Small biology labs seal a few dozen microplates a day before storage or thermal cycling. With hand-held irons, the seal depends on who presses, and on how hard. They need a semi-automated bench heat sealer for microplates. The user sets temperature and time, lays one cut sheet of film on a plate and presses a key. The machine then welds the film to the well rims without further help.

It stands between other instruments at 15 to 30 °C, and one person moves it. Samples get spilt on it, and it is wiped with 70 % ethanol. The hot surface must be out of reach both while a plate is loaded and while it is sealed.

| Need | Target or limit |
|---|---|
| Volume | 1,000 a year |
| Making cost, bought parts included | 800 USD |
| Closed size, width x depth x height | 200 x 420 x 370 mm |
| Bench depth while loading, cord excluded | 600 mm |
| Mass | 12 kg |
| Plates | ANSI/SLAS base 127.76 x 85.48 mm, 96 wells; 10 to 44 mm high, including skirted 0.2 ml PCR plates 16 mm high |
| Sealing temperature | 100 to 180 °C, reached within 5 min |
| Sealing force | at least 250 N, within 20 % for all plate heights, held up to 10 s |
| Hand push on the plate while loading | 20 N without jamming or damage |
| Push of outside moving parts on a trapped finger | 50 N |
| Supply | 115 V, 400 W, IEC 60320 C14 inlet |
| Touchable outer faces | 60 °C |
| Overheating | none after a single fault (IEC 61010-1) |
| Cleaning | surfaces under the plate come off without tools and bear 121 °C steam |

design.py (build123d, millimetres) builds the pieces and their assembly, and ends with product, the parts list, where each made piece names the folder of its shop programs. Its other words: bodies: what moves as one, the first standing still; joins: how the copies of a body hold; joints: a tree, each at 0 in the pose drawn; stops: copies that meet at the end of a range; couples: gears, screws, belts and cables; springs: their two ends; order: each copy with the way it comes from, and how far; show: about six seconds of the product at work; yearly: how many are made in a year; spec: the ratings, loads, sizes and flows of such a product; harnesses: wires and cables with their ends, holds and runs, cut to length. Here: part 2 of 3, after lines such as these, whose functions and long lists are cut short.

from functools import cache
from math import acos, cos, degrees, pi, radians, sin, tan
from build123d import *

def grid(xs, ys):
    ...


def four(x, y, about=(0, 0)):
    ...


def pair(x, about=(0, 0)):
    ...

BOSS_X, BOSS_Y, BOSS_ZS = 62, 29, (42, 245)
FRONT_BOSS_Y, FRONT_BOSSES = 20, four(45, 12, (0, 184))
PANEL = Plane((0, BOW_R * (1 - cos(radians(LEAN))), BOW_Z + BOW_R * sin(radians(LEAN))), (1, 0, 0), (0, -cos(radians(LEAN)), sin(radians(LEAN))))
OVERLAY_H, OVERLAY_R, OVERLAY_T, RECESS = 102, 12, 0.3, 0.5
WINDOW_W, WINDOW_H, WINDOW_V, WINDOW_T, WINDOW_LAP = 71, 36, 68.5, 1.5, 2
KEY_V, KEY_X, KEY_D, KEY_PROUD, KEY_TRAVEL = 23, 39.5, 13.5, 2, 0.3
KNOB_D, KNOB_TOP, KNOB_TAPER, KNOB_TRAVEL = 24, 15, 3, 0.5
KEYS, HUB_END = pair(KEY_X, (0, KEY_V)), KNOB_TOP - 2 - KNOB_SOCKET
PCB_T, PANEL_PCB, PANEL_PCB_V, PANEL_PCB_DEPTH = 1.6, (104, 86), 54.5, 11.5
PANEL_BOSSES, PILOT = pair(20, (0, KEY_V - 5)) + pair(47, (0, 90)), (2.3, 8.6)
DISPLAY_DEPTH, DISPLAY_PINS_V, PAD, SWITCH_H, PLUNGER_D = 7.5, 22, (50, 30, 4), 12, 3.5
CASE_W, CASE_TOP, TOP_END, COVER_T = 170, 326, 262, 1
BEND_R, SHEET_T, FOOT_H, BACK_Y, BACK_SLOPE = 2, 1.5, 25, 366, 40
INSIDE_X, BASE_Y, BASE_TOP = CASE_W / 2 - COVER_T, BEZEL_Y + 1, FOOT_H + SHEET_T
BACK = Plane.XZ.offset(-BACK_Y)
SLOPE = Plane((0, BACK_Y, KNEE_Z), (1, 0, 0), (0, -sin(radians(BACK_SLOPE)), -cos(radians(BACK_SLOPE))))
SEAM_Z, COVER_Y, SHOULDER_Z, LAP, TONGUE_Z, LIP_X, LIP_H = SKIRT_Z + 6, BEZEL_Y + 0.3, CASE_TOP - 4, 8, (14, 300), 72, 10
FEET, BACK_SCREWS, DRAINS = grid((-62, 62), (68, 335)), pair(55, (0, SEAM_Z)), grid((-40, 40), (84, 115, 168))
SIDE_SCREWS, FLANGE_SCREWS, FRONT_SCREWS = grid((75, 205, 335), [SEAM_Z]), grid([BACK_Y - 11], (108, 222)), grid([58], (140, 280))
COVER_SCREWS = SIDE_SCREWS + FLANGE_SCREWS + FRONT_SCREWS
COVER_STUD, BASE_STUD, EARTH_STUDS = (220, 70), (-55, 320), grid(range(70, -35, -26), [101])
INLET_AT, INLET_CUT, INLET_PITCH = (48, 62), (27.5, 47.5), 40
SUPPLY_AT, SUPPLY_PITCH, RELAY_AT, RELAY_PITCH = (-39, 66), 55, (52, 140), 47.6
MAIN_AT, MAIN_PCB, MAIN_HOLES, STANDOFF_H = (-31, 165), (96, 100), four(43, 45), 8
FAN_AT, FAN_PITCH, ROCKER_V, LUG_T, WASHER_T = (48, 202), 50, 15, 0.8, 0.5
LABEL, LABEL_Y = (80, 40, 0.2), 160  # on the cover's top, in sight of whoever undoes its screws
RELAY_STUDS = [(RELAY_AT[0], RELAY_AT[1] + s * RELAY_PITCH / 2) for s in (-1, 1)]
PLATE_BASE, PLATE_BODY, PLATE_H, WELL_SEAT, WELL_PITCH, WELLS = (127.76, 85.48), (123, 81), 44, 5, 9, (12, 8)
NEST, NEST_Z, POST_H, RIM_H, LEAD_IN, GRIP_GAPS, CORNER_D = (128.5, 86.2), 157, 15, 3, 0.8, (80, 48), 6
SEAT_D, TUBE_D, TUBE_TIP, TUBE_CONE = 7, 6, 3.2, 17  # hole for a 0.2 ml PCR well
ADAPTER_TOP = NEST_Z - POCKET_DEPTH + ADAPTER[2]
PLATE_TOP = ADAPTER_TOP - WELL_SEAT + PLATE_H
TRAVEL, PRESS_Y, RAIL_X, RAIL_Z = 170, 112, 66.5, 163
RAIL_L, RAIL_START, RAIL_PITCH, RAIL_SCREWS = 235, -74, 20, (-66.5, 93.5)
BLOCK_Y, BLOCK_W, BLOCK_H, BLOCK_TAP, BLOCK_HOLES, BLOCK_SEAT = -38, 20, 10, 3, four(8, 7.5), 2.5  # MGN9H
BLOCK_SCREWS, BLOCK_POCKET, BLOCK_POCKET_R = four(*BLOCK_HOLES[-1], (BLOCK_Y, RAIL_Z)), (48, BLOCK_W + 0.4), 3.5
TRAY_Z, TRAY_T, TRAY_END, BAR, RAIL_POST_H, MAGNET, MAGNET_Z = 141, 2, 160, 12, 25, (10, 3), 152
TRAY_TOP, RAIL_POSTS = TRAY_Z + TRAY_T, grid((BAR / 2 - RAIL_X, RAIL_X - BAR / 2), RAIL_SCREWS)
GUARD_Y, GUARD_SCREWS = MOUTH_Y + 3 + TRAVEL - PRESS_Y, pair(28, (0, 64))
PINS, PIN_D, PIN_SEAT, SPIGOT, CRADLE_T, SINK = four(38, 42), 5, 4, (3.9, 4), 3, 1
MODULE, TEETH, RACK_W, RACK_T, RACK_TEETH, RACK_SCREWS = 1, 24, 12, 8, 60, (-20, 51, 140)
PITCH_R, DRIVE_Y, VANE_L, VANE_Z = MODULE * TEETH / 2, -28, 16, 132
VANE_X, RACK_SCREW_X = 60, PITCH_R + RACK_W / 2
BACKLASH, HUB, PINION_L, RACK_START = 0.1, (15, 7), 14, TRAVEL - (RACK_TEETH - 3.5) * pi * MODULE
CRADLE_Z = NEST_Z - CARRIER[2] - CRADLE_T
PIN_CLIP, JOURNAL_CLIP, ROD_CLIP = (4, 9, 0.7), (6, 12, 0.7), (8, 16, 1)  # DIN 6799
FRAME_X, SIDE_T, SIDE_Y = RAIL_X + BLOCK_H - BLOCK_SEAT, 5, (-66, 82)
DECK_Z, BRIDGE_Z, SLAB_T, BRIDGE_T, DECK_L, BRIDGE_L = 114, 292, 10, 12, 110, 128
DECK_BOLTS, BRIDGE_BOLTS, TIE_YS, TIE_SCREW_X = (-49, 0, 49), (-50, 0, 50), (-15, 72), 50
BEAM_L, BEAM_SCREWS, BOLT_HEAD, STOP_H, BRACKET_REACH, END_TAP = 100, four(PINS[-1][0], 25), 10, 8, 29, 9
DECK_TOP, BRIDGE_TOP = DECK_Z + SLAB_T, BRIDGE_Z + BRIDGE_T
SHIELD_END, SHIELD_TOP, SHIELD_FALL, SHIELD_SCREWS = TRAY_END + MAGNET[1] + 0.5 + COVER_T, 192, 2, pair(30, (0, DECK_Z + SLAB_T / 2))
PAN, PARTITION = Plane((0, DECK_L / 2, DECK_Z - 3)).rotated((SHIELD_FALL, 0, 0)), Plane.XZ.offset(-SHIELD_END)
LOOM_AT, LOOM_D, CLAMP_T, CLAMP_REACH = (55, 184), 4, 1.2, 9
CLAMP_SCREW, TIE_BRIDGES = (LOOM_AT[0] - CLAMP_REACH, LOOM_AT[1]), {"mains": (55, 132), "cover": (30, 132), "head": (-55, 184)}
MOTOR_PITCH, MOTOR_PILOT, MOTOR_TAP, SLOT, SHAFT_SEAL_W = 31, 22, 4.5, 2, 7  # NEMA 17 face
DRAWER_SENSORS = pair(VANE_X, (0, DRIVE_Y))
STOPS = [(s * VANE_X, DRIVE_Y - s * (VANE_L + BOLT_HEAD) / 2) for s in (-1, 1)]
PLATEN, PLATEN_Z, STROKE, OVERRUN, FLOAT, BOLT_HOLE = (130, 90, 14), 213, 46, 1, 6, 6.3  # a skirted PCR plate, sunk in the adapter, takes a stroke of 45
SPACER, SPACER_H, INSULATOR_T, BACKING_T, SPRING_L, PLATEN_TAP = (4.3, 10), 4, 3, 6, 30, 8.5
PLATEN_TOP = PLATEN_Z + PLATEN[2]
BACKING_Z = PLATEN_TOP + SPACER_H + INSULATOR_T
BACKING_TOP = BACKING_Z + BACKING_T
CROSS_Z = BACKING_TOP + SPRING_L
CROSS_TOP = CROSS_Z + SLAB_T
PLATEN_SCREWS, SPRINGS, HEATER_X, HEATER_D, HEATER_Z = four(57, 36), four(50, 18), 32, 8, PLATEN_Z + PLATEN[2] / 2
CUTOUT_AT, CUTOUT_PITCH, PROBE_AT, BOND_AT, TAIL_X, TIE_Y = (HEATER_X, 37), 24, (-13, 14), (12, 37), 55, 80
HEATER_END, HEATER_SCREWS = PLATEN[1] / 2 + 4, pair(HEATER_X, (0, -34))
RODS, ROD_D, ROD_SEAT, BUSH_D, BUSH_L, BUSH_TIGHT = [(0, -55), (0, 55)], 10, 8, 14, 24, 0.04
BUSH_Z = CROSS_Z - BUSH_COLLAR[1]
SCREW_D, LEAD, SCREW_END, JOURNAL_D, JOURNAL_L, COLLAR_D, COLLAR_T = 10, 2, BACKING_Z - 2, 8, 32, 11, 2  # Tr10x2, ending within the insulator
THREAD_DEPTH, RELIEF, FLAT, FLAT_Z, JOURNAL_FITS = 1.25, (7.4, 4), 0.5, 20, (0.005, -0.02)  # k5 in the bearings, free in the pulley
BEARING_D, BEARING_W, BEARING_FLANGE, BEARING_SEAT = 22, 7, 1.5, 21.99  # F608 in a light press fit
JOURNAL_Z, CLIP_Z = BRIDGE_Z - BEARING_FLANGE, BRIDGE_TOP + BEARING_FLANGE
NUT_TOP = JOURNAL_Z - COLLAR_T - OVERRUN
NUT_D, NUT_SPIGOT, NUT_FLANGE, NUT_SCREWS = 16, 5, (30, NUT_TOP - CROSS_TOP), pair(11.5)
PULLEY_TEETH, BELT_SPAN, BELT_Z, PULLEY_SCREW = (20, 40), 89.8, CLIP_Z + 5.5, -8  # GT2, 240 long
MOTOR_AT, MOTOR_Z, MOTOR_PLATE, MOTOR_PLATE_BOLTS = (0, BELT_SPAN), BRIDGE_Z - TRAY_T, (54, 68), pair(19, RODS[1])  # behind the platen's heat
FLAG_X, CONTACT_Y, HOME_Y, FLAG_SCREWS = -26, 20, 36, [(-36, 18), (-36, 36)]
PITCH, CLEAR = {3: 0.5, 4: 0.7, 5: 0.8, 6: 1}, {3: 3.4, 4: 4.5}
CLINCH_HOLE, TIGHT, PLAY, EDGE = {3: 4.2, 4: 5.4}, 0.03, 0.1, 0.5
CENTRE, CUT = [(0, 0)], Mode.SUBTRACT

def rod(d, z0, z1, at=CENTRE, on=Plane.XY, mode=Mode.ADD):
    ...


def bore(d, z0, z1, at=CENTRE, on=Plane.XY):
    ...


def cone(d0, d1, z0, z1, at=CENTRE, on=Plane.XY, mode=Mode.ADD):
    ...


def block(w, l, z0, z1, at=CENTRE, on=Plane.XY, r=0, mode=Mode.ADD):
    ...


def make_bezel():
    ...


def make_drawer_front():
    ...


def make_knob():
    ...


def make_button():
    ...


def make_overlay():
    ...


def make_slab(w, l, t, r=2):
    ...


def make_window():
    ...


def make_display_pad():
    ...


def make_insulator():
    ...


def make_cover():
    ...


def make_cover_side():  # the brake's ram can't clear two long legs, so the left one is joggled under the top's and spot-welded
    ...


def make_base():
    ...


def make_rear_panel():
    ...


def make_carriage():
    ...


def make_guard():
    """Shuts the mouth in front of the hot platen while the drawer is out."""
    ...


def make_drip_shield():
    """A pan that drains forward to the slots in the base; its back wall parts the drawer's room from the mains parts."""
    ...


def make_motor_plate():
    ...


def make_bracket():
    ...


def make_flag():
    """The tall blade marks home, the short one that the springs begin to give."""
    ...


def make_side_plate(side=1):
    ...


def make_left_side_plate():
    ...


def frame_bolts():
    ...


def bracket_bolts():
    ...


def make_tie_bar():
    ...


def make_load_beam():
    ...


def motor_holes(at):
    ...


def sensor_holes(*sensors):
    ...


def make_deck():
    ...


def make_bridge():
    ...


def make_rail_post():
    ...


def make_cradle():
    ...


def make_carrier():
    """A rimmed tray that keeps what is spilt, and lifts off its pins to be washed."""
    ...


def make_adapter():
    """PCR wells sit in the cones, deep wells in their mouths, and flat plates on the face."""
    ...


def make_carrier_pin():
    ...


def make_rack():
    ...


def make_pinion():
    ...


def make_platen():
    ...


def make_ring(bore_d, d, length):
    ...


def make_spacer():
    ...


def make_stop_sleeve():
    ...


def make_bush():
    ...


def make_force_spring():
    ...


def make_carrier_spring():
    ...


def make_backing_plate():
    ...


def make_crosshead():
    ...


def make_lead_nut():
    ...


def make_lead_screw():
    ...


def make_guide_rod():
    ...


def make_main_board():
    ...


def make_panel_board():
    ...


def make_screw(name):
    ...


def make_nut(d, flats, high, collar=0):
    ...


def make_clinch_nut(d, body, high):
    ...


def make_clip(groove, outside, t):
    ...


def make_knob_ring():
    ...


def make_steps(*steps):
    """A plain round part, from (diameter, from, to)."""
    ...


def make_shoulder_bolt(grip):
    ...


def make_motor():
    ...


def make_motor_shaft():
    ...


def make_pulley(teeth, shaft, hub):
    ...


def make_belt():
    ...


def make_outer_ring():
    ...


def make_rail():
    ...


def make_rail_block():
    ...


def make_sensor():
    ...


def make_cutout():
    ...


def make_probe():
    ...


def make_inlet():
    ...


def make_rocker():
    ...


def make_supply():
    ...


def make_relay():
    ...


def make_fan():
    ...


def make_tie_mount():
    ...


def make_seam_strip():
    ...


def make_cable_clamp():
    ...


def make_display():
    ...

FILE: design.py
def make_encoder():
    with BuildPart() as p:
        block(12, 12, 0, 4.5, r=1)
        rod(7, 4.5, 11.5)
        bore(6.1, 2.5, 11.5)
    return p.part


def make_encoder_shaft():
    tip = PANEL_PCB_DEPTH + KNOB_TOP - 2
    with BuildPart() as p:
        rod(6, 2.5 + KNOB_TRAVEL, tip)
        block(6, 3, tip - 10, tip, [(0, 3)], mode=CUT)
    return p.part


def make_key_switch():
    with BuildPart() as p:
        block(6, 6, 0, 3.5)
        bore(3.6, 2 - KEY_TRAVEL, 3.5)
    return p.part


def make_microplate():
    with BuildPart() as p:
        block(*PLATE_BASE, 0, 2.41, r=3)
        block(*PLATE_BODY, 0, PLATE_H, r=2)
        block(PLATE_BODY[0] - 2, PLATE_BODY[1] - 2, 0, PLATE_H - 1, r=1, mode=CUT)
        block(WELLS[0] * WELL_PITCH + 0.7, WELLS[1] * WELL_PITCH + 0.7, WELL_SEAT + 0.5, PLATE_H)
        wells = [(w.position.X, w.position.Y) for w in GridLocations(WELL_PITCH, WELL_PITCH, *WELLS)]
        block(8.3, 8.3, WELL_SEAT + 1.2, PLATE_H, wells, mode=CUT)
        cone(2, SEAT_D + 1, WELL_SEAT + 1 - SEAT_D / 2, WELL_SEAT + 0.5, wells)
    return p.part


# Places
ORIGIN, PRESS, DRAWER, FLIP = Pos(), Pos(0, PRESS_Y, 0), Pos(0, PRESS_Y - TRAVEL, 0), Rot(180, 0, 0)
FACE, REAR, ROOF, FRONT = PANEL.location, BACK.location, SLOPE.location, Plane.XZ.location
PINION_AT, WALL_AT = PRESS * Pos(0, DRIVE_Y, DECK_TOP + 1.5), PRESS * PARTITION.location
SMALL_AT, LARGE_AT = PRESS * Pos(*MOTOR_AT, BELT_Z), PRESS * Pos(0, 0, BELT_Z) * Rot(0, 180, 0)
ROCKER_AT = REAR * Pos(INLET_AT[0], INLET_AT[1] + ROCKER_V)
EARTHS = [  # a stud for each lug, and its sheet's thickness; the first takes the incoming earth alone
    *[(REAR * Pos(*stud), SHEET_T) for stud in EARTH_STUDS], (Pos(CASE_W / 2, *COVER_STUD) * Rot(0, -90, 0), COVER_T), (Pos(*BASE_STUD, FOOT_H), SHEET_T)]
MOUNTS = {  # tie mounts for low-voltage leads that lie still, and what each is stuck to
    "panel": (ROOF * Pos(-68, 55, SHEET_T), "Rear panel-1"),
    "motor": (ROOF * Pos(-8, 45, SHEET_T), "Rear panel-1"),
    "front": (PRESS * Pos(-FRAME_X, -35, 278) * Rot(0, 90, 0), "Left side plate-1"),
    "side": (PRESS * Pos(-FRAME_X, 72, 278) * Rot(0, 90, 0), "Left side plate-1"),
    "left": (PRESS * Pos(-50, -30, DECK_Z) * FLIP, "Deck-1"),
    "right": (PRESS * Pos(50, -30, DECK_Z) * FLIP, "Deck-1"),
    "middle": (PRESS * PAN.location * Pos(0, 20) * FLIP, "Drip shield-1"),
    "shield": (PRESS * PAN.location * Pos(-20, 97) * FLIP, "Drip shield-1"),
}


def on(base, points, z, part, turn=ORIGIN):
    return [base * Pos(x, y, z) * turn * part for x, y in points]


def sides(base, points, x, part, turn=ORIGIN):
    """Copies at (y, z) on the left, then on the right, facing outward."""
    return [base * Pos(s * x, y, z) * Rot(0, s * 90, 0) * turn * part for s in (-1, 1) for y, z in points]


SCREWS = {
    "Frame bolt": "ISO7380 M4x12", "Base bolt": "ISO7380 M4x12", "Bracket bolt": "ISO7380 M4x10", "Bond screw": "ISO7380 M4x8",
    "Block screw": "ISO7380 M3x5", "Sensor screw": "ISO7380 M3x8", "Rack screw": "ISO7380 M3x10", "Inlet screw": "ISO7380 M3x8",
    "Cover screw": "ISO7380 M3x6", "Back screw": "ISO7380 M3x6", "Board screw": "ISO7380 M3x6", "Insert screw": "ISO7380 M3x6",
    "Flag screw": "ISO7380 M3x6", "Shield screw": "ISO7380 M3x8", "Cut-out screw": "ISO7380 M3x6", "Supply screw": "ISO7380 M3x5",
    "Post screw": "ISO7380 M4x10", "Motor plate bolt": "ISO7380 M4x10", "Clamp screw": "ISO7380 M3x6",
    "Rail screw": "ISO4762 M3x10", "Motor screw": "ISO4762 M3x14", "Tension screw": "ISO4762 M3x6", "Nut screw": "ISO7380 M3x16", "Beam screw": "ISO4762 M4x20", "Platen screw": "ISO4762 M4x20",
    "Set screw": "ISO4026 M3x5", "Panel screw": "TAPPING 2.9x9.5", "Fan screw": "TAPPING 4.8x9.5",
}

if __name__ == "__main__":
    screw = {name: make_screw(size) for name, size in SCREWS.items()}
    motor, shaft, sensor, bracket, mount = make_motor(), make_motor_shaft(), make_sensor(), make_bracket(), make_tie_mount()
    clinch, large_clinch, stud, nut = make_clinch_nut(3, 6.3, 1.5), make_clinch_nut(4, 7.9, 2), make_steps((4, 0, 12)), make_nut(4, 7, 3.2)
    insert = make_steps((4, -5, 0)) - make_steps((3, -5, 0))
    outer, inner = make_outer_ring(), make_ring(JOURNAL_D, 12.5, BEARING_W)
    bearings = [PRESS * Pos(0, 0, JOURNAL_Z), PRESS * Pos(0, 0, CLIP_Z) * FLIP]
    lock = make_ring(4.3, 8, WASHER_T)
    bosses, board_holes, out = grid((-BOSS_X, BOSS_X), BOSS_ZS), four(*MAIN_HOLES[-1], MAIN_AT), TRAVEL - FRONT_BOSS_Y
    assembly = Compound(children=[
        ORIGIN * make_base(),  # Base-1
        ORIGIN * make_cover(),  # Cover-1
        ORIGIN * make_cover_side(),  # Cover side-1
        Pos(0, LABEL_Y, CASE_TOP) * make_slab(*LABEL),  # Warning label-1
        ORIGIN * make_rear_panel(),  # Rear panel-1
        ORIGIN * make_bezel(),  # Bezel-1
        ORIGIN * make_seam_strip(),  # Seam strip-1
        *on(ORIGIN, FEET, FOOT_H, make_steps((22, -FOOT_H, 0), (4, 0, 8))),  # Foot
        *on(ORIGIN, FEET, BASE_TOP, large_clinch),  # Foot nut
        *sides(ORIGIN, SIDE_SCREWS, INSIDE_X - SHEET_T, clinch, FLIP),  # Clinch nut
        *on(REAR, BACK_SCREWS, 2 * SHEET_T, clinch),  # Clinch nut
        *sides(ORIGIN, FLANGE_SCREWS, INSIDE_X - SHEET_T, clinch, FLIP),  # Clinch nut
        *on(REAR, pair(INLET_PITCH / 2, INLET_AT), SHEET_T, clinch),  # Clinch nut
        *sides(ORIGIN, FRONT_SCREWS, FRAME_X, make_ring(3, CLINCH_HOLE[3], INSIDE_X - FRAME_X)),  # Cover standoff
        *sides(ORIGIN, COVER_SCREWS, CASE_W / 2, screw["Cover screw"]),  # Cover screw
        *on(REAR, BACK_SCREWS, 0, screw["Back screw"], FLIP),  # Back screw
        *on(REAR, RELAY_STUDS, 0, stud),  # Relay stud
        *on(REAR, RELAY_STUDS, SHEET_T + 3, nut),  # Relay nut
        *[place * stud for place, _ in EARTHS],  # Earth stud
        *[place * Pos(0, 0, t) * lock for place, t in EARTHS],  # Lock washer
        *[place * Pos(0, 0, t + LUG_T + WASHER_T) * nut for place, t in EARTHS],  # Earth nut
        REAR * Pos(*INLET_AT) * make_inlet(),  # Mains inlet-1
        ROCKER_AT * make_rocker(),  # Mains rocker-1
        *on(REAR, pair(INLET_PITCH / 2, INLET_AT), -2.5, screw["Inlet screw"], FLIP),  # Inlet screw
        REAR * Pos(*SUPPLY_AT, SHEET_T) * make_supply(),  # Power supply-1
        *on(REAR, pair(SUPPLY_PITCH / 2, SUPPLY_AT), 0, screw["Supply screw"], FLIP),  # Supply screw
        REAR * Pos(*RELAY_AT, SHEET_T) * make_relay(),  # Relay-1
        REAR * Pos(*FAN_AT, SHEET_T) * make_fan(),  # Fan-1
        *on(REAR, four(FAN_PITCH / 2, FAN_PITCH / 2, FAN_AT), 0, screw["Fan screw"], FLIP),  # Fan screw
        *on(REAR, board_holes, 0, make_ring(3, CLINCH_HOLE[3], STANDOFF_H)),  # Standoff
        REAR * Pos(*MAIN_AT, STANDOFF_H) * make_main_board(),  # Main board-1
        *on(REAR, board_holes, STANDOFF_H + PCB_T, screw["Board screw"]),  # Board screw
        *[place * mount for place, _ in MOUNTS.values()],  # Tie mount
        FACE * make_overlay(),  # Overlay-1
        FACE * Pos(0, WINDOW_V, -RECESS - WINDOW_T) * make_window(),  # Window-1
        FACE * Pos(0, WINDOW_V, -DISPLAY_DEPTH) * make_display(),  # Display-1
        FACE * Pos(0, WINDOW_V, -PANEL_PCB_DEPTH) * make_display_pad(),  # Display pad-1
        FACE * Pos(0, 0, -PANEL_PCB_DEPTH - PCB_T) * make_panel_board(),  # Panel board-1
        *on(FACE, PANEL_BOSSES, -PANEL_PCB_DEPTH - PCB_T, screw["Panel screw"], FLIP),  # Panel screw
        FACE * Pos(0, KEY_V, -PANEL_PCB_DEPTH) * make_encoder(),  # Encoder-1
        FACE * Pos(0, KEY_V, -PANEL_PCB_DEPTH) * make_encoder_shaft(),  # Encoder shaft-1
        FACE * Pos(0, KEY_V) * make_knob(),  # Knob-1
        FACE * Pos(0, KEY_V, HUB_END) * make_knob_ring(),  # Knob ring-1
        *on(FACE, KEYS, -PANEL_PCB_DEPTH, make_key_switch()),  # Key switch
        *on(FACE, KEYS, -PANEL_PCB_DEPTH, make_steps((PLUNGER_D, 2, SWITCH_H))),  # Key plunger
        *on(FACE, KEYS, 0, make_button()),  # Button
        *on(FRONT, bosses, -BOSS_Y, insert, FLIP),  # Insert
        *on(FRONT, FRONT_BOSSES, out, insert, FLIP),  # Insert
        *on(FRONT, bosses, -BOSS_Y - TRAY_T, screw["Insert screw"], FLIP),  # Insert screw
        *on(FRONT, FRONT_BOSSES, out - TRAY_T, screw["Insert screw"], FLIP),  # Insert screw
        *[Pos(x, BOSS_Y, z) * Rot(0, 180 * (x < 0), 0) * bracket for x, z in bosses],  # Bracket
        *sides(PRESS, bracket_bolts(), FRAME_X - TRAY_T, large_clinch, FLIP),  # Bracket nut
        *sides(PRESS, bracket_bolts(), FRAME_X + SIDE_T, screw["Bracket bolt"]),  # Bracket bolt
        PRESS * Pos(FRAME_X, 0) * make_side_plate(),  # Side plate-1
        PRESS * Pos(-FRAME_X - SIDE_T, 0) * make_left_side_plate(),  # Left side plate-1
        *sides(PRESS, frame_bolts(), FRAME_X + SIDE_T, screw["Frame bolt"]),  # Frame bolt
        *on(PRESS, grid([0], TIE_YS), BASE_TOP, make_tie_bar()),  # Tie bar
        *on(PRESS, grid((-TIE_SCREW_X, TIE_SCREW_X), TIE_YS), FOOT_H, screw["Base bolt"], FLIP),  # Base bolt
        PRESS * Pos(0, 0, DECK_Z) * make_deck(),  # Deck-1
        PRESS * Pos(0, DRIVE_Y, DECK_TOP - SHAFT_SEAL_W) * make_ring(5, MOTOR_PILOT, SHAFT_SEAL_W),  # Shaft seal-1
        PRESS * make_drip_shield(),  # Drip shield-1
        *on(PRESS * FRONT, SHIELD_SCREWS, -DECK_L / 2 - COVER_T, screw["Shield screw"], FLIP),  # Shield screw
        WALL_AT * Pos(*CLAMP_SCREW, COVER_T) * clinch,  # Clinch nut-15
        WALL_AT * Pos(*LOOM_AT) * FLIP * make_cable_clamp(),  # Cable clamp-1
        WALL_AT * Pos(*CLAMP_SCREW, -2 * CLAMP_T) * FLIP * screw["Clamp screw"],  # Clamp screw-1
        *on(PRESS, pair(PINS[-1][0]), DECK_TOP, make_load_beam()),  # Load beam
        *on(PRESS, BEAM_SCREWS, DECK_Z, screw["Beam screw"], FLIP),  # Beam screw
        *on(PRESS, STOPS, DECK_TOP, make_shoulder_bolt(STOP_H)),  # Stop post
        *on(PRESS, DRAWER_SENSORS, DECK_TOP, sensor),  # Slot sensor
        PRESS * Pos(FLAG_X, HOME_Y, BRIDGE_Z) * FLIP * sensor,  # Slot sensor-3
        PRESS * Pos(FLAG_X, CONTACT_Y, CROSS_Z) * FLIP * sensor,  # Slot sensor-4
        *on(PRESS, sensor_holes(*DRAWER_SENSORS), DECK_TOP + 3, screw["Sensor screw"]),  # Sensor screw
        *on(PRESS, sensor_holes((FLAG_X, HOME_Y)), BRIDGE_Z - 3, screw["Sensor screw"], FLIP),  # Sensor screw
        *on(PRESS, sensor_holes((FLAG_X, CONTACT_Y)), CROSS_Z - 3, screw["Sensor screw"], FLIP),  # Sensor screw
        PRESS * Pos(0, DRIVE_Y, DECK_Z) * motor,  # Motor-1
        PRESS * Pos(0, DRIVE_Y, DECK_Z) * shaft,  # Motor shaft-1
        PRESS * Pos(*MOTOR_AT, MOTOR_Z) * motor,  # Motor-2
        PRESS * Pos(*MOTOR_AT, MOTOR_Z) * shaft,  # Motor shaft-2
        *on(PRESS, motor_holes((0, DRIVE_Y)), DECK_TOP, screw["Motor screw"]),  # Motor screw
        *on(PRESS, motor_holes(MOTOR_AT), BRIDGE_Z, screw["Tension screw"]),  # Tension screw
        PRESS * Pos(0, 0, MOTOR_Z) * make_motor_plate(),  # Motor plate-1
        *on(PRESS, MOTOR_PLATE_BOLTS, MOTOR_Z, screw["Motor plate bolt"], FLIP),  # Motor plate bolt
        PINION_AT * make_pinion(),  # Pinion-1
        PINION_AT * Pos(0, -2, HUB[1] / 2) * FRONT * Pos(0, 0, 5) * screw["Set screw"],  # Set screw-1
        SMALL_AT * FRONT * Pos(0, PULLEY_SCREW, 7) * screw["Set screw"],  # Set screw-2
        LARGE_AT * FRONT * Pos(0, PULLEY_SCREW, JOURNAL_D / 2 - FLAT + 5) * screw["Set screw"],  # Set screw-3
        *on(PRESS, HEATER_SCREWS, HEATER_Z + HEATER_D / 2 + 5, screw["Set screw"]),  # Set screw
        DRAWER * make_carriage(),  # Carriage-1
        Pos(0, -TRAVEL, 0) * make_drawer_front(),  # Drawer front-1
        DRAWER * Pos(PITCH_R, DRIVE_Y, TRAY_Z - RACK_T) * make_rack(),  # Rack-1
        *on(DRAWER, grid([RACK_SCREW_X], RACK_SCREWS), TRAY_TOP, screw["Rack screw"]),  # Rack screw
        *sides(DRAWER, [(0, RAIL_Z)], RAIL_X, make_rail()),  # Rail
        *sides(DRAWER, grid(RAIL_SCREWS, [RAIL_Z]), RAIL_X + 3, screw["Rail screw"]),  # Rail screw
        *on(DRAWER, RAIL_POSTS, TRAY_TOP, make_rail_post()),  # Rail post
        *on(DRAWER, RAIL_POSTS, TRAY_Z, make_ring(4.3, 9, 0.8), FLIP),  # Post washer
        *on(DRAWER, RAIL_POSTS, TRAY_Z - 0.8, screw["Post screw"], FLIP),  # Post screw
        *sides(PRESS, [(BLOCK_Y, RAIL_Z)], RAIL_X, make_rail_block()),  # Rail block
        *sides(PRESS, BLOCK_SCREWS, FRAME_X + SIDE_T, screw["Block screw"]),  # Block screw
        DRAWER * Pos(0, TRAY_END + MAGNET[1], MAGNET_Z) * FRONT * make_steps((MAGNET[0], 0, MAGNET[1])),  # Magnet-1
        DRAWER * make_guard(),  # Guard-1
        *on(DRAWER, GUARD_SCREWS, TRAY_TOP + COVER_T, make_steps((3, -5, 0), (6, 0, 5), (12, 5, 7.5))),  # Thumb screw
        DRAWER * Pos(0, 0, CRADLE_Z) * make_cradle(),  # Cradle-1
        *on(DRAWER, PINS, CRADLE_Z, make_carrier_pin()),  # Carrier pin
        *on(DRAWER, PINS, TRAY_TOP, make_carrier_spring()),  # Carrier spring
        *on(DRAWER, PINS, TRAY_Z - PIN_CLIP[2], make_clip(*PIN_CLIP)),  # Pin clip
        DRAWER * Pos(0, 0, NEST_Z) * make_carrier(),  # Carrier-1
        DRAWER * Pos(0, 0, ADAPTER_TOP) * make_adapter(),  # Adapter-1
        DRAWER * Pos(0, 0, PLATE_TOP - PLATE_H) * make_microplate(),  # Microplate-1
        PRESS * Pos(0, 0, BRIDGE_Z) * make_bridge(),  # Bridge-1
        *[place * outer for place in bearings],  # Bearing outer ring
        *[place * inner for place in bearings],  # Bearing inner ring
        PRESS * Pos(0, 0, JOURNAL_Z) * make_lead_screw(),  # Lead screw-1
        PRESS * Pos(0, 0, CLIP_Z) * make_clip(*JOURNAL_CLIP),  # Journal clip-1
        LARGE_AT * make_pulley(PULLEY_TEETH[1], JOURNAL_D, 18),  # Large pulley-1
        SMALL_AT * make_pulley(PULLEY_TEETH[0], 5, 15),  # Small pulley-1
        PRESS * Pos(0, 0, BELT_Z) * Rot(0, 0, 90) * make_belt(),  # Belt-1
        *on(PRESS, RODS, BRIDGE_Z, make_guide_rod()),  # Guide rod
        *on(PRESS, RODS, BRIDGE_TOP, make_ring(6.4, 12, 1.6)),  # Rod washer
        *on(PRESS, RODS, BRIDGE_TOP + 1.6, make_nut(6, 10, 5.2, 1.8)),  # Rod nut
        *on(PRESS, RODS, BUSH_Z - STROKE - ROD_CLIP[2], make_clip(*ROD_CLIP)),  # Rod clip
        PRESS * Pos(0, 0, CROSS_Z) * make_crosshead(),  # Crosshead-1
        *on(PRESS, RODS, BUSH_Z, make_bush()),  # Bush
        PRESS * Pos(0, 0, CROSS_TOP) * make_lead_nut(),  # Lead nut-1
        *on(PRESS, NUT_SCREWS, NUT_TOP, screw["Nut screw"]),  # Nut screw
        *on(PRESS, SPRINGS, BACKING_TOP, make_shoulder_bolt(CROSS_TOP - BACKING_TOP)),  # Shoulder bolt
        *on(PRESS, SPRINGS, BACKING_TOP, make_stop_sleeve()),  # Stop sleeve
        *on(PRESS, SPRINGS, BACKING_TOP, make_force_spring()),  # Force spring
        PRESS * Pos(0, 0, BACKING_Z) * make_backing_plate(),  # Backing plate-1
        PRESS * Pos(0, 0, BACKING_TOP) * make_flag(),  # Flag-1
        *on(PRESS, FLAG_SCREWS, BACKING_TOP + COVER_T, screw["Flag screw"]),  # Flag screw
        PRESS * Pos(0, 0, BACKING_Z - INSULATOR_T) * make_insulator(),  # Insulator-1
        *on(PRESS, PLATEN_SCREWS, PLATEN_TOP, make_spacer()),  # Spacer
        *on(PRESS, PLATEN_SCREWS, BACKING_TOP, make_ring(4.3, 9, WASHER_T)),  # Platen washer
        *on(PRESS, PLATEN_SCREWS, BACKING_TOP + WASHER_T, screw["Platen screw"]),  # Platen screw
        PRESS * Pos(0, 0, PLATEN_TOP) * make_platen(),  # Platen-1
        *on(PRESS, pair(HEATER_X, (0, HEATER_END)), HEATER_Z, make_steps((HEATER_D - 0.04, 0, PLATEN[1])), FRONT),  # Heater
        PRESS * Pos(*PROBE_AT, PLATEN_TOP) * make_probe(),  # Probe-1
        PRESS * Pos(*CUTOUT_AT, PLATEN_TOP) * make_cutout(),  # Cut-out-1
        *on(PRESS, pair(CUTOUT_PITCH / 2, CUTOUT_AT), PLATEN_TOP + 0.5, screw["Cut-out screw"]),  # Cut-out screw
        PRESS * Pos(*BOND_AT, PLATEN_TOP) * lock,  # Lock washer-8
        PRESS * Pos(*BOND_AT, PLATEN_TOP + LUG_T + WASHER_T) * screw["Bond screw"],  # Bond screw-1
    ])


# The product
def n(name, first, last=None):
    """Copies 1 to first, or first to last."""
    return [f"{name}-{k}" for k in (range(first, last + 1) if last else range(1, first + 1))]


def at(base, x=0, y=0, z=0):
    return [round(v, 2) for v in (base * Pos(x, y, z)).position]


def put(copies, way=None, travel=30):
    return {"put": [copies] if isinstance(copies, str) else copies, **({"from": way, "travel": travel} if way else {})}


def group(name, *steps):
    return {"group": name, "steps": list(steps)}


def threads(d, z0, z1, points=CENTRE, male=False, pitch=None, base=ORIGIN):
    return {"threads": [{"male": male, "d": d, "pitch": pitch or PITCH[d], "from": at(base, x, y, z0), "to": at(base, x, y, z1)} for x, y in points]}


def bought(name, finish, material, grams, more=None):
    return {"bought": name, "finish": finish, "material": material, "grams": grams, **(more or {})}


def joint(name, kind, base, place, axis, span=None, **more):
    return {"name": name, "type": kind, "on": base, "moves": name, "at": place, "axis": axis, **({"range": span} if span else {}), **more}


ABOVE, BELOW, LEFT, RIGHT, AHEAD, BEHIND = [0, 0, 1], [0, 0, -1], [-1, 0, 0], [1, 0, 0], [0, -1, 0], [0, 1, 0]
OUTSIDE, INSIDE = list(PANEL.z_dir), list(-PANEL.z_dir)
ALUMINIUM, PALE, PAINT, BLUE = "aluminium 6061-T6", "#d6d8dd plastic", "#d2d3d8 paint", "#1c6ea4 plastic"
MADE = {
    "Bezel": ("ABS V0", PALE), "Drawer front": ("ABS V0", PALE), "Knob": ("ABS", BLUE), "Button": ("ABS", BLUE),
    "Overlay": ("PET", PALE), "Window": ("PET", "clear"), "Display pad": ("foam", "black rubber"), "Insulator": ("mica sheet", "#b8b2a4 plastic"),
    "Cover": ("steel DC01", PAINT), "Cover side": ("steel DC01", PAINT), "Base": ("steel DC01", "zinc steel"), "Rear panel": ("steel DC01", PAINT), "Drip shield": ("steel DC01", "black paint"),
    "Carriage": ("stainless steel 304", "stainless steel"), "Bracket": ("steel DC01", "zinc steel"), "Flag": ("stainless steel 304", "stainless steel"),
    "Guard": ("steel DC01", "black paint"), "Motor plate": ("steel DC01", "zinc steel"),
    **{name: (ALUMINIUM, "black anodised aluminium") for name in ("Side plate", "Left side plate", "Deck", "Load beam", "Rail post")},
    **{name: (ALUMINIUM, "aluminium") for name in ("Tie bar", "Bridge", "Crosshead", "Backing plate", "Cradle", "Carrier", "Adapter")},
    "Platen": (ALUMINIUM, "dark grey paint"),  # the coat is baked PTFE
    "Spacer": ("stainless steel 303", "stainless steel"), "Stop sleeve": ("stainless steel 304", "stainless steel"),
    "Carrier pin": ("stainless steel 303", "stainless steel"), "Lead screw": ("stainless steel 303", "stainless steel"), "Guide rod": ("hardened shaft steel", "steel"),
    "Lead nut": ("bronze CuSn12", "bronze"), "Bush": ("bronze CuSn12", "bronze"), "Pinion": ("brass C360", "brass"), "Rack": ("acetal (POM)", "black plastic"),
    "Force spring": ("spring steel", "steel"), "Carrier spring": ("stainless steel 304", "stainless steel"),
    "Main board": ("FR4", "green plastic"), "Panel board": ("FR4", "green plastic"),
}
MADE_THREADS = {
    "Lead screw": threads(SCREW_D, SCREW_END - JOURNAL_Z, -COLLAR_T - RELIEF[1], male=True, pitch=LEAD),
    "Lead nut": threads(SCREW_D, -NUT_SPIGOT, NUT_FLANGE[1], pitch=LEAD),
}
STEPPER, GUIDE = "stepper motor NEMA 17, 24 V drive 0.8 A 5 W, 0.4 Nm", "miniature ball rail MGN9H x 235"
INLET = "IEC C14 mains inlet with fuse 5x20 4 A and two-pole rocker switch 5 N, 250 V"
ENCODER, TACTILE = "rotary encoder EC11 with push switch, 20 detents 15 N mm, push 4 N", "tactile switch 6x6x12, 2.6 N"
BEARING = "flanged ball bearing F608 8x22x7"
BOUGHT = {
    **{name: {"bought": size} for name, size in {
        **SCREWS, "Foot nut": "CLINCH M4", "Clinch nut": "CLINCH M3", "Standoff": "STANDOFF M3x8", "Insert": "INSERT M3x5",
        "Relay stud": "STUD M4x12", "Earth stud": "STUD M4x12", "Relay nut": "ISO4032 M4", "Earth nut": "ISO4032 M4",
        "Rod nut": "ISO7040 M6", "Cover standoff": "STANDOFF M3x10", "Bracket nut": "CLINCH M4", "Post washer": "ISO7089 M4", "Platen washer": "DIN137 M4",
        "Rod washer": "ISO7089 M6", "Pin clip": "DIN6799 4", "Journal clip": "DIN6799 6", "Rod clip": "DIN6799 8", "Magnet": "MAGNET 10x3"}.items()},
    "Platen screw": {"bought": SCREWS["Platen screw"], "material": "stainless steel", "finish": "stainless steel"},  # conducts a third as well as plain steel
    "Foot": bought("rubber foot 22 x 25 with M4 stud", "black rubber", "rubber", 14, threads(4, 0, 8, male=True)),
    "Stop post": bought("shoulder screw ISO 7379 6 x 8, M5", "blackened steel", "steel", 6, threads(5, 0, -9.5, male=True)),
    "Tie mount": bought("adhesive cable tie mount 13 x 13", "black plastic", "PA6", 0.4),
    "Shoulder bolt": bought("shoulder screw ISO 7379 6 x 40, M5", "blackened steel", "steel", 13, threads(5, 0, -9.5, male=True)),
    "Lock washer": bought("toothed lock washer DIN 6798 A M4", "zinc steel", "spring steel", 0.1),
    "Knob ring": bought("knob spring clip, split ring 8.4 x 2.5", "blackened steel", "spring steel", 0.2),
    "Cable clamp": bought("nylon P-clip 4, screw-down", "black plastic", "PA6", 0.6),
    "Shaft seal": bought("radial shaft seal 5x22x7, NBR", "black rubber", "rubber NBR", 4),
    "Seam strip": bought("self-adhesive closed-cell EPDM foam strip 4 x 1.5", "black rubber", "foam", 1),
    "Warning label": bought("self-adhesive printed polyester label 80 x 40, hot platen and mains inside: pull the plug and let the platen cool first", "#f0c419 plastic", "PET", 0.9),
    "Thumb screw": bought("knurled thumb screw DIN 464 M3x5", "blackened steel", "steel", 3.5, threads(3, 0, -5, male=True)),
    "Bearing outer ring": bought(BEARING, "steel", "steel", 6),
    "Bearing inner ring": bought(BEARING, "steel", "steel", 2.5),
    "Large pulley": bought("timing pulley GT2 40 teeth, bore 8", "aluminium", "aluminium", 15, threads(3, 4, 9, [(0, PULLEY_SCREW)], base=FRONT)),
    "Small pulley": bought("timing pulley GT2 20 teeth, bore 5", "aluminium", "aluminium", 6, threads(3, 2.5, 7.5, [(0, PULLEY_SCREW)], base=FRONT)),
    "Belt": bought("timing belt GT2 240 x 6", "black rubber", "rubber", 2),
    "Motor": bought(STEPPER, "black paint", "steel", 270, threads(3, 0, -MOTOR_TAP, motor_holes((0, 0)))),
    "Motor shaft": bought(STEPPER, "steel", "steel", 10),
    "Rail": bought(GUIDE, "steel", "stainless steel", 90),
    "Rail block": bought(GUIDE, "steel", "stainless steel", 26, threads(3, BLOCK_H, BLOCK_H - BLOCK_TAP, [(z, y) for y, z in BLOCK_HOLES])),
    "Slot sensor": bought("optical slot sensor 5 V with leads", "black plastic", "PBT", 2),
    "Heater": bought("cartridge heater 8 x 90, 115 V 150 W", "stainless steel", "stainless steel", 20),
    "Probe": bought("PT1000 temperature sensor, M4 screw-in", "stainless steel", "stainless steel", 3, threads(4, 0, -6, male=True)),
    "Cut-out": bought("ceramic bimetal thermal cut-out 240 C, non-resetting, 250 V 10 A", "white plastic", "ceramic", 7),
    "Mains inlet": bought(INLET, "black plastic", "PA6 V0", 28),
    "Mains rocker": bought(INLET, "black plastic", "PA6 V0", 1),
    "Power supply": bought("enclosed power supply 115 V to 24 V 25 W with terminal cover", "aluminium", "aluminium", 200, threads(3, 0, 5, pair(SUPPLY_PITCH / 2))),
    "Relay": bought("solid-state relay 240 V 10 A with finger guard", "black plastic", "PBT", 90),
    "Fan": bought("fan 60 x 15, 24 V 1.5 W", "black plastic", "PBT", 40),
    "Display": bought("green OLED display module 2.7 inch 128 x 64, 5 V 0.5 W", "#060808 plastic", "glass", 25),
    "Encoder": bought(ENCODER, "zinc steel", "zinc", 4),
    "Encoder shaft": bought(ENCODER, "aluminium", "aluminium", 1.5),
    "Key switch": bought(TACTILE, "black plastic", "PA6", 0.3),
    "Key plunger": bought(TACTILE, "black plastic", "PA6", 0.05),
    "Microplate": bought("SBS deep-well microplate, 96 square wells", "#ebe8ec translucent plastic", "PP", 100, {"prop": True}),
}

ORDER = [
    group("base", put("Base-1"), put(n("Foot nut", 4), ABOVE), put(n("Clinch nut", 3), RIGHT, 8), put(n("Clinch nut", 4, 6), LEFT, 8),
          put(n("Clinch nut", 7, 8), AHEAD, 8), put(n("Foot", 4) + ["Earth stud-7"], BELOW), put("Lock washer-7", ABOVE)),
    group("shield", put("Drip shield-1"), put("Clinch nut-15", AHEAD), put(n("Tie mount", 7, 8), BELOW)),
    group("deck", put("Deck-1"), put("Shaft seal-1", ABOVE), put(["Motor-1", "Motor shaft-1"], BELOW), put(n("Motor screw", 4), ABOVE), put("Pinion-1", ABOVE), put("Set screw-1", AHEAD),
          put(n("Load beam", 2), ABOVE), put(n("Beam screw", 4) + n("Tie mount", 5, 6), BELOW), put(n("Slot sensor", 2) + n("Stop post", 2), ABOVE), put(n("Sensor screw", 4), ABOVE),
          put("@shield", BEHIND), put(n("Shield screw", 2), BEHIND)),
    group("cradle", put("Cradle-1"), put(n("Carrier pin", 4), BELOW)),
    group("drawer", put("Carriage-1"), put("Rack-1", BELOW), put(n("Rack screw", 3) + n("Rail post", 4), ABOVE), put(n("Post washer", 4), BELOW),
          put(n("Post screw", 4), BELOW),  # these and the rack's screws are tightened once the drawer runs in the frame
          put(["Rail-1", "Rail block-1"], LEFT), put(n("Rail screw", 2), LEFT), put(["Rail-2", "Rail block-2"], RIGHT), put(n("Rail screw", 3, 4), RIGHT),
          put("Magnet-1", BEHIND), put("Guard-1", ABOVE, 80), put(n("Thumb screw", 2) + n("Carrier spring", 4), ABOVE), put("@cradle", ABOVE), put(n("Pin clip", 4), LEFT, 9)),
    group("crosshead", put("Crosshead-1"), put(n("Bush", 2), BELOW), put("Lead nut-1", ABOVE), put(n("Nut screw", 2), ABOVE), put("Slot sensor-4", BELOW), put(n("Sensor screw", 7, 8), BELOW)),
    group("head", put("Platen-1"), put(n("Heater", 2), BEHIND, 100), put(n("Set screw", 4, 5), ABOVE), put(["Probe-1", "Cut-out-1", "Lock washer-8"], ABOVE), put(n("Cut-out screw", 2) + ["Bond screw-1"], ABOVE),
          put(n("Spacer", 4), ABOVE), put("Insulator-1", ABOVE), put("Backing plate-1", ABOVE), put(n("Platen washer", 4), ABOVE), put(n("Platen screw", 4), ABOVE), put("Flag-1", ABOVE), put(n("Flag screw", 2), ABOVE),
          put(n("Stop sleeve", 4), ABOVE), put(n("Force spring", 4), ABOVE), put("@crosshead", ABOVE), put(n("Shoulder bolt", 4), ABOVE, 60)),  # to 1 N m, which the aluminium bears
    group("drive", put("Motor plate-1"), put(["Motor-2", "Motor shaft-2"], BELOW), put(n("Tension screw", 4), ABOVE), put("Small pulley-1", ABOVE), put("Set screw-2", AHEAD)),
    group("spindle", put("Lead screw-1"), put(["Bearing outer ring-1", "Bearing inner ring-1"], ABOVE, 40)),  # pressed on by its inner ring, then into the bridge by its flange
    group("press", put("Bridge-1"), put("@spindle", BELOW, 40), put(["Bearing outer ring-2", "Bearing inner ring-2"], ABOVE),  # by both rings at once, with the screw's end on the anvil
          put("Journal clip-1", LEFT, 16), put("Large pulley-1", ABOVE), put("Set screw-3", AHEAD),
          put("@drive", BELOW), put(n("Motor plate bolt", 2) + ["Slot sensor-3"], BELOW), put(n("Sensor screw", 5, 6), BELOW),
          put(n("Guide rod", 2), BELOW), put(n("Rod washer", 2), ABOVE), put(n("Rod nut", 2), ABOVE),
          {"put": ["Belt-1"], "in_place": "wound"},  # endless: it goes on together with the small pulley
          put("@head", BELOW, 90), put(n("Rod clip", 2), LEFT, 16)),  # turning the screw draws the head on
    group("left", put("Left side plate-1"), put(n("Cover standoff", 2) + n("Tie mount", 3, 4), RIGHT)),
    group("right", put("Side plate-1"), put(n("Cover standoff", 3, 4), LEFT)),
    group("frame", put("@deck"), put("@drawer", ABOVE, 70), put("@left", LEFT), put(n("Tie bar", 2), RIGHT), put(n("Frame bolt", 5), LEFT), put(n("Block screw", 4), LEFT),
          put("@press", RIGHT), put(n("Frame bolt", 6, 8), LEFT), put("@right", RIGHT), put(n("Frame bolt", 9, 16), RIGHT), put(n("Block screw", 5, 8), RIGHT)),
    group("back", put("Rear panel-1"), put(n("Clinch nut", 9, 10), RIGHT, 8), put(n("Clinch nut", 11, 12), LEFT, 8), put(n("Clinch nut", 13, 14), AHEAD),
          put(n("Standoff", 4) + n("Relay stud", 2) + n("Earth stud", 5), BEHIND), put(n("Tie mount", 2), list(SLOPE.z_dir)), put(["Fan-1"] + n("Lock washer", 5), AHEAD),
          put(n("Fan screw", 4), BEHIND), put("Relay-1", AHEAD), put(n("Relay nut", 2), AHEAD), put("Power supply-1", AHEAD), put(n("Supply screw", 2), BEHIND),
          put(["Mains inlet-1", "Mains rocker-1"], BEHIND, 40), put(n("Inlet screw", 2), BEHIND), put("Main board-1", AHEAD), put(n("Board screw", 4), AHEAD)),
    group("panel", put("Panel board-1"), put(["Encoder-1", "Encoder shaft-1"], OUTSIDE), put(["Key switch-1", "Key plunger-1"], OUTSIDE),
          put(["Key switch-2", "Key plunger-2"], OUTSIDE), put(["Display pad-1"] + n("Button", 2), OUTSIDE), put("Display-1", OUTSIDE)),
    *[group(f"bracket {k}", put(f"Bracket-{k}"), put(f"Bracket nut-{k}", RIGHT if k < 3 else LEFT, 8)) for k in range(1, 5)],
    group("knob", put("Knob-1"), put("Knob ring-1", INSIDE)),
    group("bezel", put("Bezel-1"), put(n("Insert", 4), BEHIND), put("Window-1", AHEAD), put("Overlay-1", AHEAD), put("@panel", INSIDE, 30), put(n("Panel screw", 4), INSIDE, 15),
          put("@knob", OUTSIDE), *[put(f"@bracket {k}", BEHIND) for k in range(1, 5)], put(n("Insert screw", 4), BEHIND), put("Seam strip-1", BEHIND)),
    group("front", put("Drawer front-1"), put(n("Insert", 5, 8), BEHIND)),
    group("cover", put("Cover-1"), put("Cover side-1", BELOW), put("Earth stud-6", RIGHT), put("Warning label-1", ABOVE), put("Lock washer-6", LEFT), put("Earth nut-6", LEFT)),  # over the earth lug, with the cover beside the case
    put("@base"), put("@frame", ABOVE), put(n("Base bolt", 4), BELOW, 15), put("@back", BEHIND, 60), put(n("Back screw", 2), BEHIND),
    *[{"put": copies, "path": [off, [150, 0, 0]]} for copies, off in ((n("Earth nut", 5), [0, -24, 0]), (["Earth nut-7"], [0, 0, 14]), (["Cable clamp-1"], [0, 12, 0]), (["Clamp screw-1"], [0, 16, 0]))],

    put("@bezel", AHEAD, 220), put(n("Bracket bolt", 2), LEFT), put(n("Bracket bolt", 3, 4), RIGHT), put("@front", AHEAD),
    {"put": n("Insert screw", 5, 8), "path": [[0, 20, 0], [0, 0, 170]]},  # the bezel is then centred on the shut drawer with feeler strips
    {"put": ["@cover"], "path": [[0, LAP, 0], [0, 0, 330]]}, put(n("Cover screw", 7), LEFT), put(n("Cover screw", 8, 14), RIGHT),
    put("Carrier-1", ABOVE, 60), put("Adapter-1", ABOVE, 60), put("Microplate-1", ABOVE, 60),
]

PANEL_NETS = ["+5V", "GND", "SCL", "SDA", "ENC_A", "ENC_B", "KEY_SET", "KEY_DRAWER", "KEY_RUN"]
PHASES = ["A1", "A2", "B1", "B2"]


def way(base, x=0, y=0, z=0):
    return at(Rot(*base.orientation), x, y, z)


def end(copy, by, place, out, **more):
    return {"on": copy, "by": by, "at": place, "out": out, "row": RIGHT, **more}


def socket(ref, **more):
    return {"board": "Main board-1", "ref": ref, **more}


def tie(name, bundle):
    place = MOUNTS[name][0]
    return {"tie": f"Tie mount-{list(MOUNTS).index(name) + 1}", "at": at(place, z=4.4 + bundle / 2), "along": way(place, y=1)}


def bridge_tie(name, bundle):
    return {"tie": "Drip shield-1", "at": at(WALL_AT, *TIE_BRIDGES[name], -0.2 - bundle / 2), "along": ABOVE}


def lug(k, out=LEFT):
    place, t = EARTHS[k - 1]
    return end(f"Earth stud-{k}", "ring M4", at(place, z=t + WASHER_T), out, row=way(place, z=1))


def earth_lead(name, start, finish, *run, **more):
    return {"name": name, "after": "Back screw-1", "ends": {"a": start, "b": finish}, "runs": [["a", *run, "b"]], "wires": [["PE", "a.1", "b.1", EARTH]], **more}


def inlet_tabs(**more):
    return end("Mains inlet-1", "spade 4.8", at(REAR, INLET_AT[0], INLET_AT[1] - 10, 21), AHEAD, **more)


def wires(nets, start, finish, size, amps, first=1):
    colours = ["red", "black", "yellow", "green", "blue", "white", "orange", "grey", "violet"]
    return [[net, f"{start}.{k + 1}", f"{finish}.{k + first}", f"{size} {colours[k + first - 1]}", amps] for k, net in enumerate(nets)]


def heater_lead(k, side):
    return end(f"Heater-{k}", "lead", at(PRESS, (2 * k - 3) * HEATER_X, HEATER_END, HEATER_Z + 1.6 * side), BEHIND)


def cutout_tab(side):  # lugs on the platen are nickel-plated, in glass sleeving, and the ties near it are ETFE
    return end("Cut-out-1", "spade 4.8", at(PRESS, CUTOUT_AT[0] + 4.5 * side, CUTOUT_AT[1] + 9, PLATEN_TOP + 11.4), BEHIND)


def motor_socket(k, x, y, z):
    return end(f"Motor-{k}", "JST PH 4", at(PRESS, x, y + 27, z - 35), BEHIND)


def supply_terminals(v):
    return end("Power supply-1", "ferrule", at(REAR, SUPPLY_AT[0] + 46, SUPPLY_AT[1] + v, SHEET_T + 17), AHEAD, row=ABOVE, pitch=8)


def relay_terminals(v):
    return end("Relay-1", "ferrule", at(REAR, RELAY_AT[0], RELAY_AT[1] + v, SHEET_T + 23), AHEAD, pitch=26)


LIVE, NEUTRAL, EARTH = "AWG20 PTFE brown", "AWG20 PTFE blue", "AWG18 PTFE green-yellow"
HARNESSES = [
    {"name": "Heater links", "after": "Cut-out screw-1",
     "ends": {"left": heater_lead(1, 1), "right": heater_lead(2, 1), "tab": cutout_tab(-1)},
     "runs": [["left", 100, at(PRESS, 0, 82, 226), "tab"], ["right", 45, "tab"]],
     "wires": [["HOT", "left.1", "tab.1", LIVE, 1.3], ["HOT", "right.1", "tab.1", LIVE, 1.3]]},
    {"name": "Mains", "after": "Back screw-1",
     "ends": {"inlet": inlet_tabs(pitch=18), "supply": supply_terminals(-12), "relay": relay_terminals(21), "stud": lug(2),
              "left": heater_lead(1, -1), "right": heater_lead(2, -1), "tab": cutout_tab(1),
              "platen": end("Bond screw-1", "ring M4", at(PRESS, *BOND_AT, PLATEN_TOP + WASHER_T), BEHIND, row=ABOVE)},  # this lug goes on when the head is built
     "holds": {"low": bridge_tie("mains", 4.5), "clamp": {"by": "Cable clamp-1", "at": at(WALL_AT, *LOOM_AT, -LOOM_D / 2 - CLAMP_T), "along": ABOVE, "after": "Clamp screw-1"},
               "tail": {"tie": "Crosshead-1", "at": at(PRESS, TAIL_X, TIE_Y, CROSS_Z - 2.6), "along": BEHIND}},
     "runs": [["inlet", 115, "low"], ["supply", 140, "low"], ["stud", 115, "low"], ["low", 55, "clamp"], ["relay", 75, "low"],
              {"via": ["clamp", 140, "tail"], "cover": "braid"}, ["left", 135, at(PRESS, 0, 74, 218), "tail"], ["right", 75, "tail"], ["tab", 50, "tail"], ["platen", 75, "tail"]],
     "wires": [["L", "inlet.1", "supply.1", LIVE, 0.4], ["L", "inlet.1", "relay.1", LIVE, 2.6], ["SWITCHED", "relay.2", "tab.1", LIVE, 2.6],
               ["N", "inlet.2", "supply.2", NEUTRAL, 1.7], ["N", "supply.2", "left.1", NEUTRAL, 1.3], ["N", "inlet.2", "right.1", NEUTRAL, 1.3], ["PE", "stud.1", "platen.1", EARTH]]},
    earth_lead("Inlet earth", lug(1, BELOW), inlet_tabs(), 75),
    earth_lead("Cover earth", lug(3), lug(6, BEHIND), 120, "tie", 350, [0, 262, 45], [-50, 232, 45], [25, 240, 45], holds={"tie": bridge_tie("cover", 1.7)}),  # long enough to lift the cover off
    earth_lead("Supply earth", lug(4), supply_terminals(0), 80),
    earth_lead("Base earth", lug(5), lug(7, AHEAD), 130),
    {"name": "Head sensors", "after": "Back screw-1",
     "ends": {"board": socket("J5"), "probe": end("Probe-1", "lead", at(PRESS, *PROBE_AT, PLATEN_TOP + 16), ABOVE),
              "contact": end("Slot sensor-4", "lead", at(PRESS, FLAG_X - 4, CONTACT_Y + 3.2, CROSS_Z - 5), BEHIND, row=ABOVE)},
     "holds": {"tail": {"tie": "Crosshead-1", "at": at(PRESS, -TAIL_X, TIE_Y, CROSS_Z - 1.7), "along": BEHIND}, "wall": bridge_tie("head", 3)},
     "runs": [["probe", 100, at(PRESS, -17, 50, 256), "tail"], ["contact", 70, "tail"], {"via": ["tail", 140, "wall"], "cover": "braid"}, ["wall", 90, "board"]],
     "wires": wires(["+5V", "GND", "CONTACT"], "contact", "board", "AWG26 PTFE", 0.02) + wires(["TEMP", "GND"], "probe", "board", "AWG26 PTFE", 0.002, 4)},
    {"name": "Panel", "after": "Bracket bolt-3",
     "ends": {"panel": {"board": "Panel board-1", "ref": "J1", "after": "Panel screw-1"}, "board": socket("J3"), "input": socket("J4"),
              "home": end("Slot sensor-3", "lead", at(PRESS, FLAG_X - 12.5, HOME_Y, BRIDGE_Z - 1.8), LEFT, row=BEHIND)},
     "holds": {"front": tie("front", 3.5), "side": tie("side", 4), "roof": tie("panel", 4)},
     "runs": [["panel", 105, [-60, 42, 308], "front", 109, "side", 143, "roof", 90, "board"], ["home", 60, "side"], ["roof", 100, "input"]],  # a loop lets the bezel come off
     "wires": wires(PANEL_NETS, "panel", "board", "AWG26", 0.1) + wires(["+5V", "GND", "HOME"], "home", "input", "AWG26", 0.02)},
    {"name": "Press motor", "after": "Back screw-1",
     "ends": {"motor": motor_socket(2, *MOTOR_AT, MOTOR_Z), "board": socket("J8", keyed="by its reach from the tie")}, "holds": {"roof": tie("motor", 2.4)},
     "runs": [["motor", 105, "roof", 75, "board"]], "wires": wires([f"P_{net}" for net in PHASES], "motor", "board", "AWG26", 0.8)},
    {"name": "Drawer", "after": "Back screw-1",
     "ends": {"motor": motor_socket(1, 0, DRIVE_Y, DECK_Z), "driver": socket("J9", keyed="by its reach from the tie"), "board": socket("J6"),
              **{name: end(copy, "lead", at(PRESS, x, y - 3.2, DECK_TOP + 1.6), AHEAD) for name, copy, (x, y) in zip(("in", "out"), n("Slot sensor", 2), pair(VANE_X - 9, (0, DRIVE_Y)))}},
     "holds": {"left": tie("left", 2), "right": tie("right", 2), "middle": tie("middle", 3.7), "shield": tie("shield", 3.7)},
     "runs": [["in", 75, at(PRESS, -50, -63, DECK_Z + 3), "left", 122, "middle"], ["out", 75, at(PRESS, 50, -63, DECK_Z + 3), "right", 122, "middle"],
              ["motor", 85, "middle", 85, "shield", 95, "board"], ["shield", 100, "driver"]],
     "wires": wires([f"D_{net}" for net in PHASES], "motor", "driver", "AWG26", 0.8) + wires(["+5V", "GND", "IN"], "in", "board", "AWG26", 0.02)
     + wires(["+5V", "GND", "OUT"], "out", "board", "AWG26", 0.02, 4)},
    {"name": "24 V", "after": "Board screw-1", "ends": {"supply": supply_terminals(12), "board": socket("J1")},
     "runs": [["supply", 105, "board"]], "wires": wires(["+24V", "GND"], "supply", "board", "AWG20", 1)},
    {"name": "Relay control", "after": "Board screw-1", "ends": {"relay": relay_terminals(-21), "board": socket("J2")},
     "runs": [["relay", 85, "board"]], "wires": wires(["+5V", "RELAY"], "relay", "board", "AWG24", 0.01)},
    {"name": "Fan", "after": "Board screw-1", "ends": {"fan": end("Fan-1", "lead", at(REAR, FAN_AT[0] - 28, FAN_AT[1] + 18, SHEET_T + 15), AHEAD, row=ABOVE), "board": socket("J7")},
     "runs": [["fan", 50, "board"]], "wires": wires(["VM", "GND"], "fan", "board", "AWG26", 0.07)},
]


def act(name, moves, end, grip, place, by, curve, start=0):
    source = "worked" if by == ["weight"] else "usual values of such a switch"
    return {"act": name, "joint": moves, "from": start, "to": end, "grip": grip, "at": place, "hold": "Base-1", "by": by, "curve": curve, "source": source}


KEY_FEEL = [[0, 0], [0.2, 2.6], [0.25, 1.5], [KEY_TRAVEL, 2.6]]
PLATE_GRIP = at(DRAWER, PLATE_BODY[0] / 2, 0, PLATE_TOP - 12)
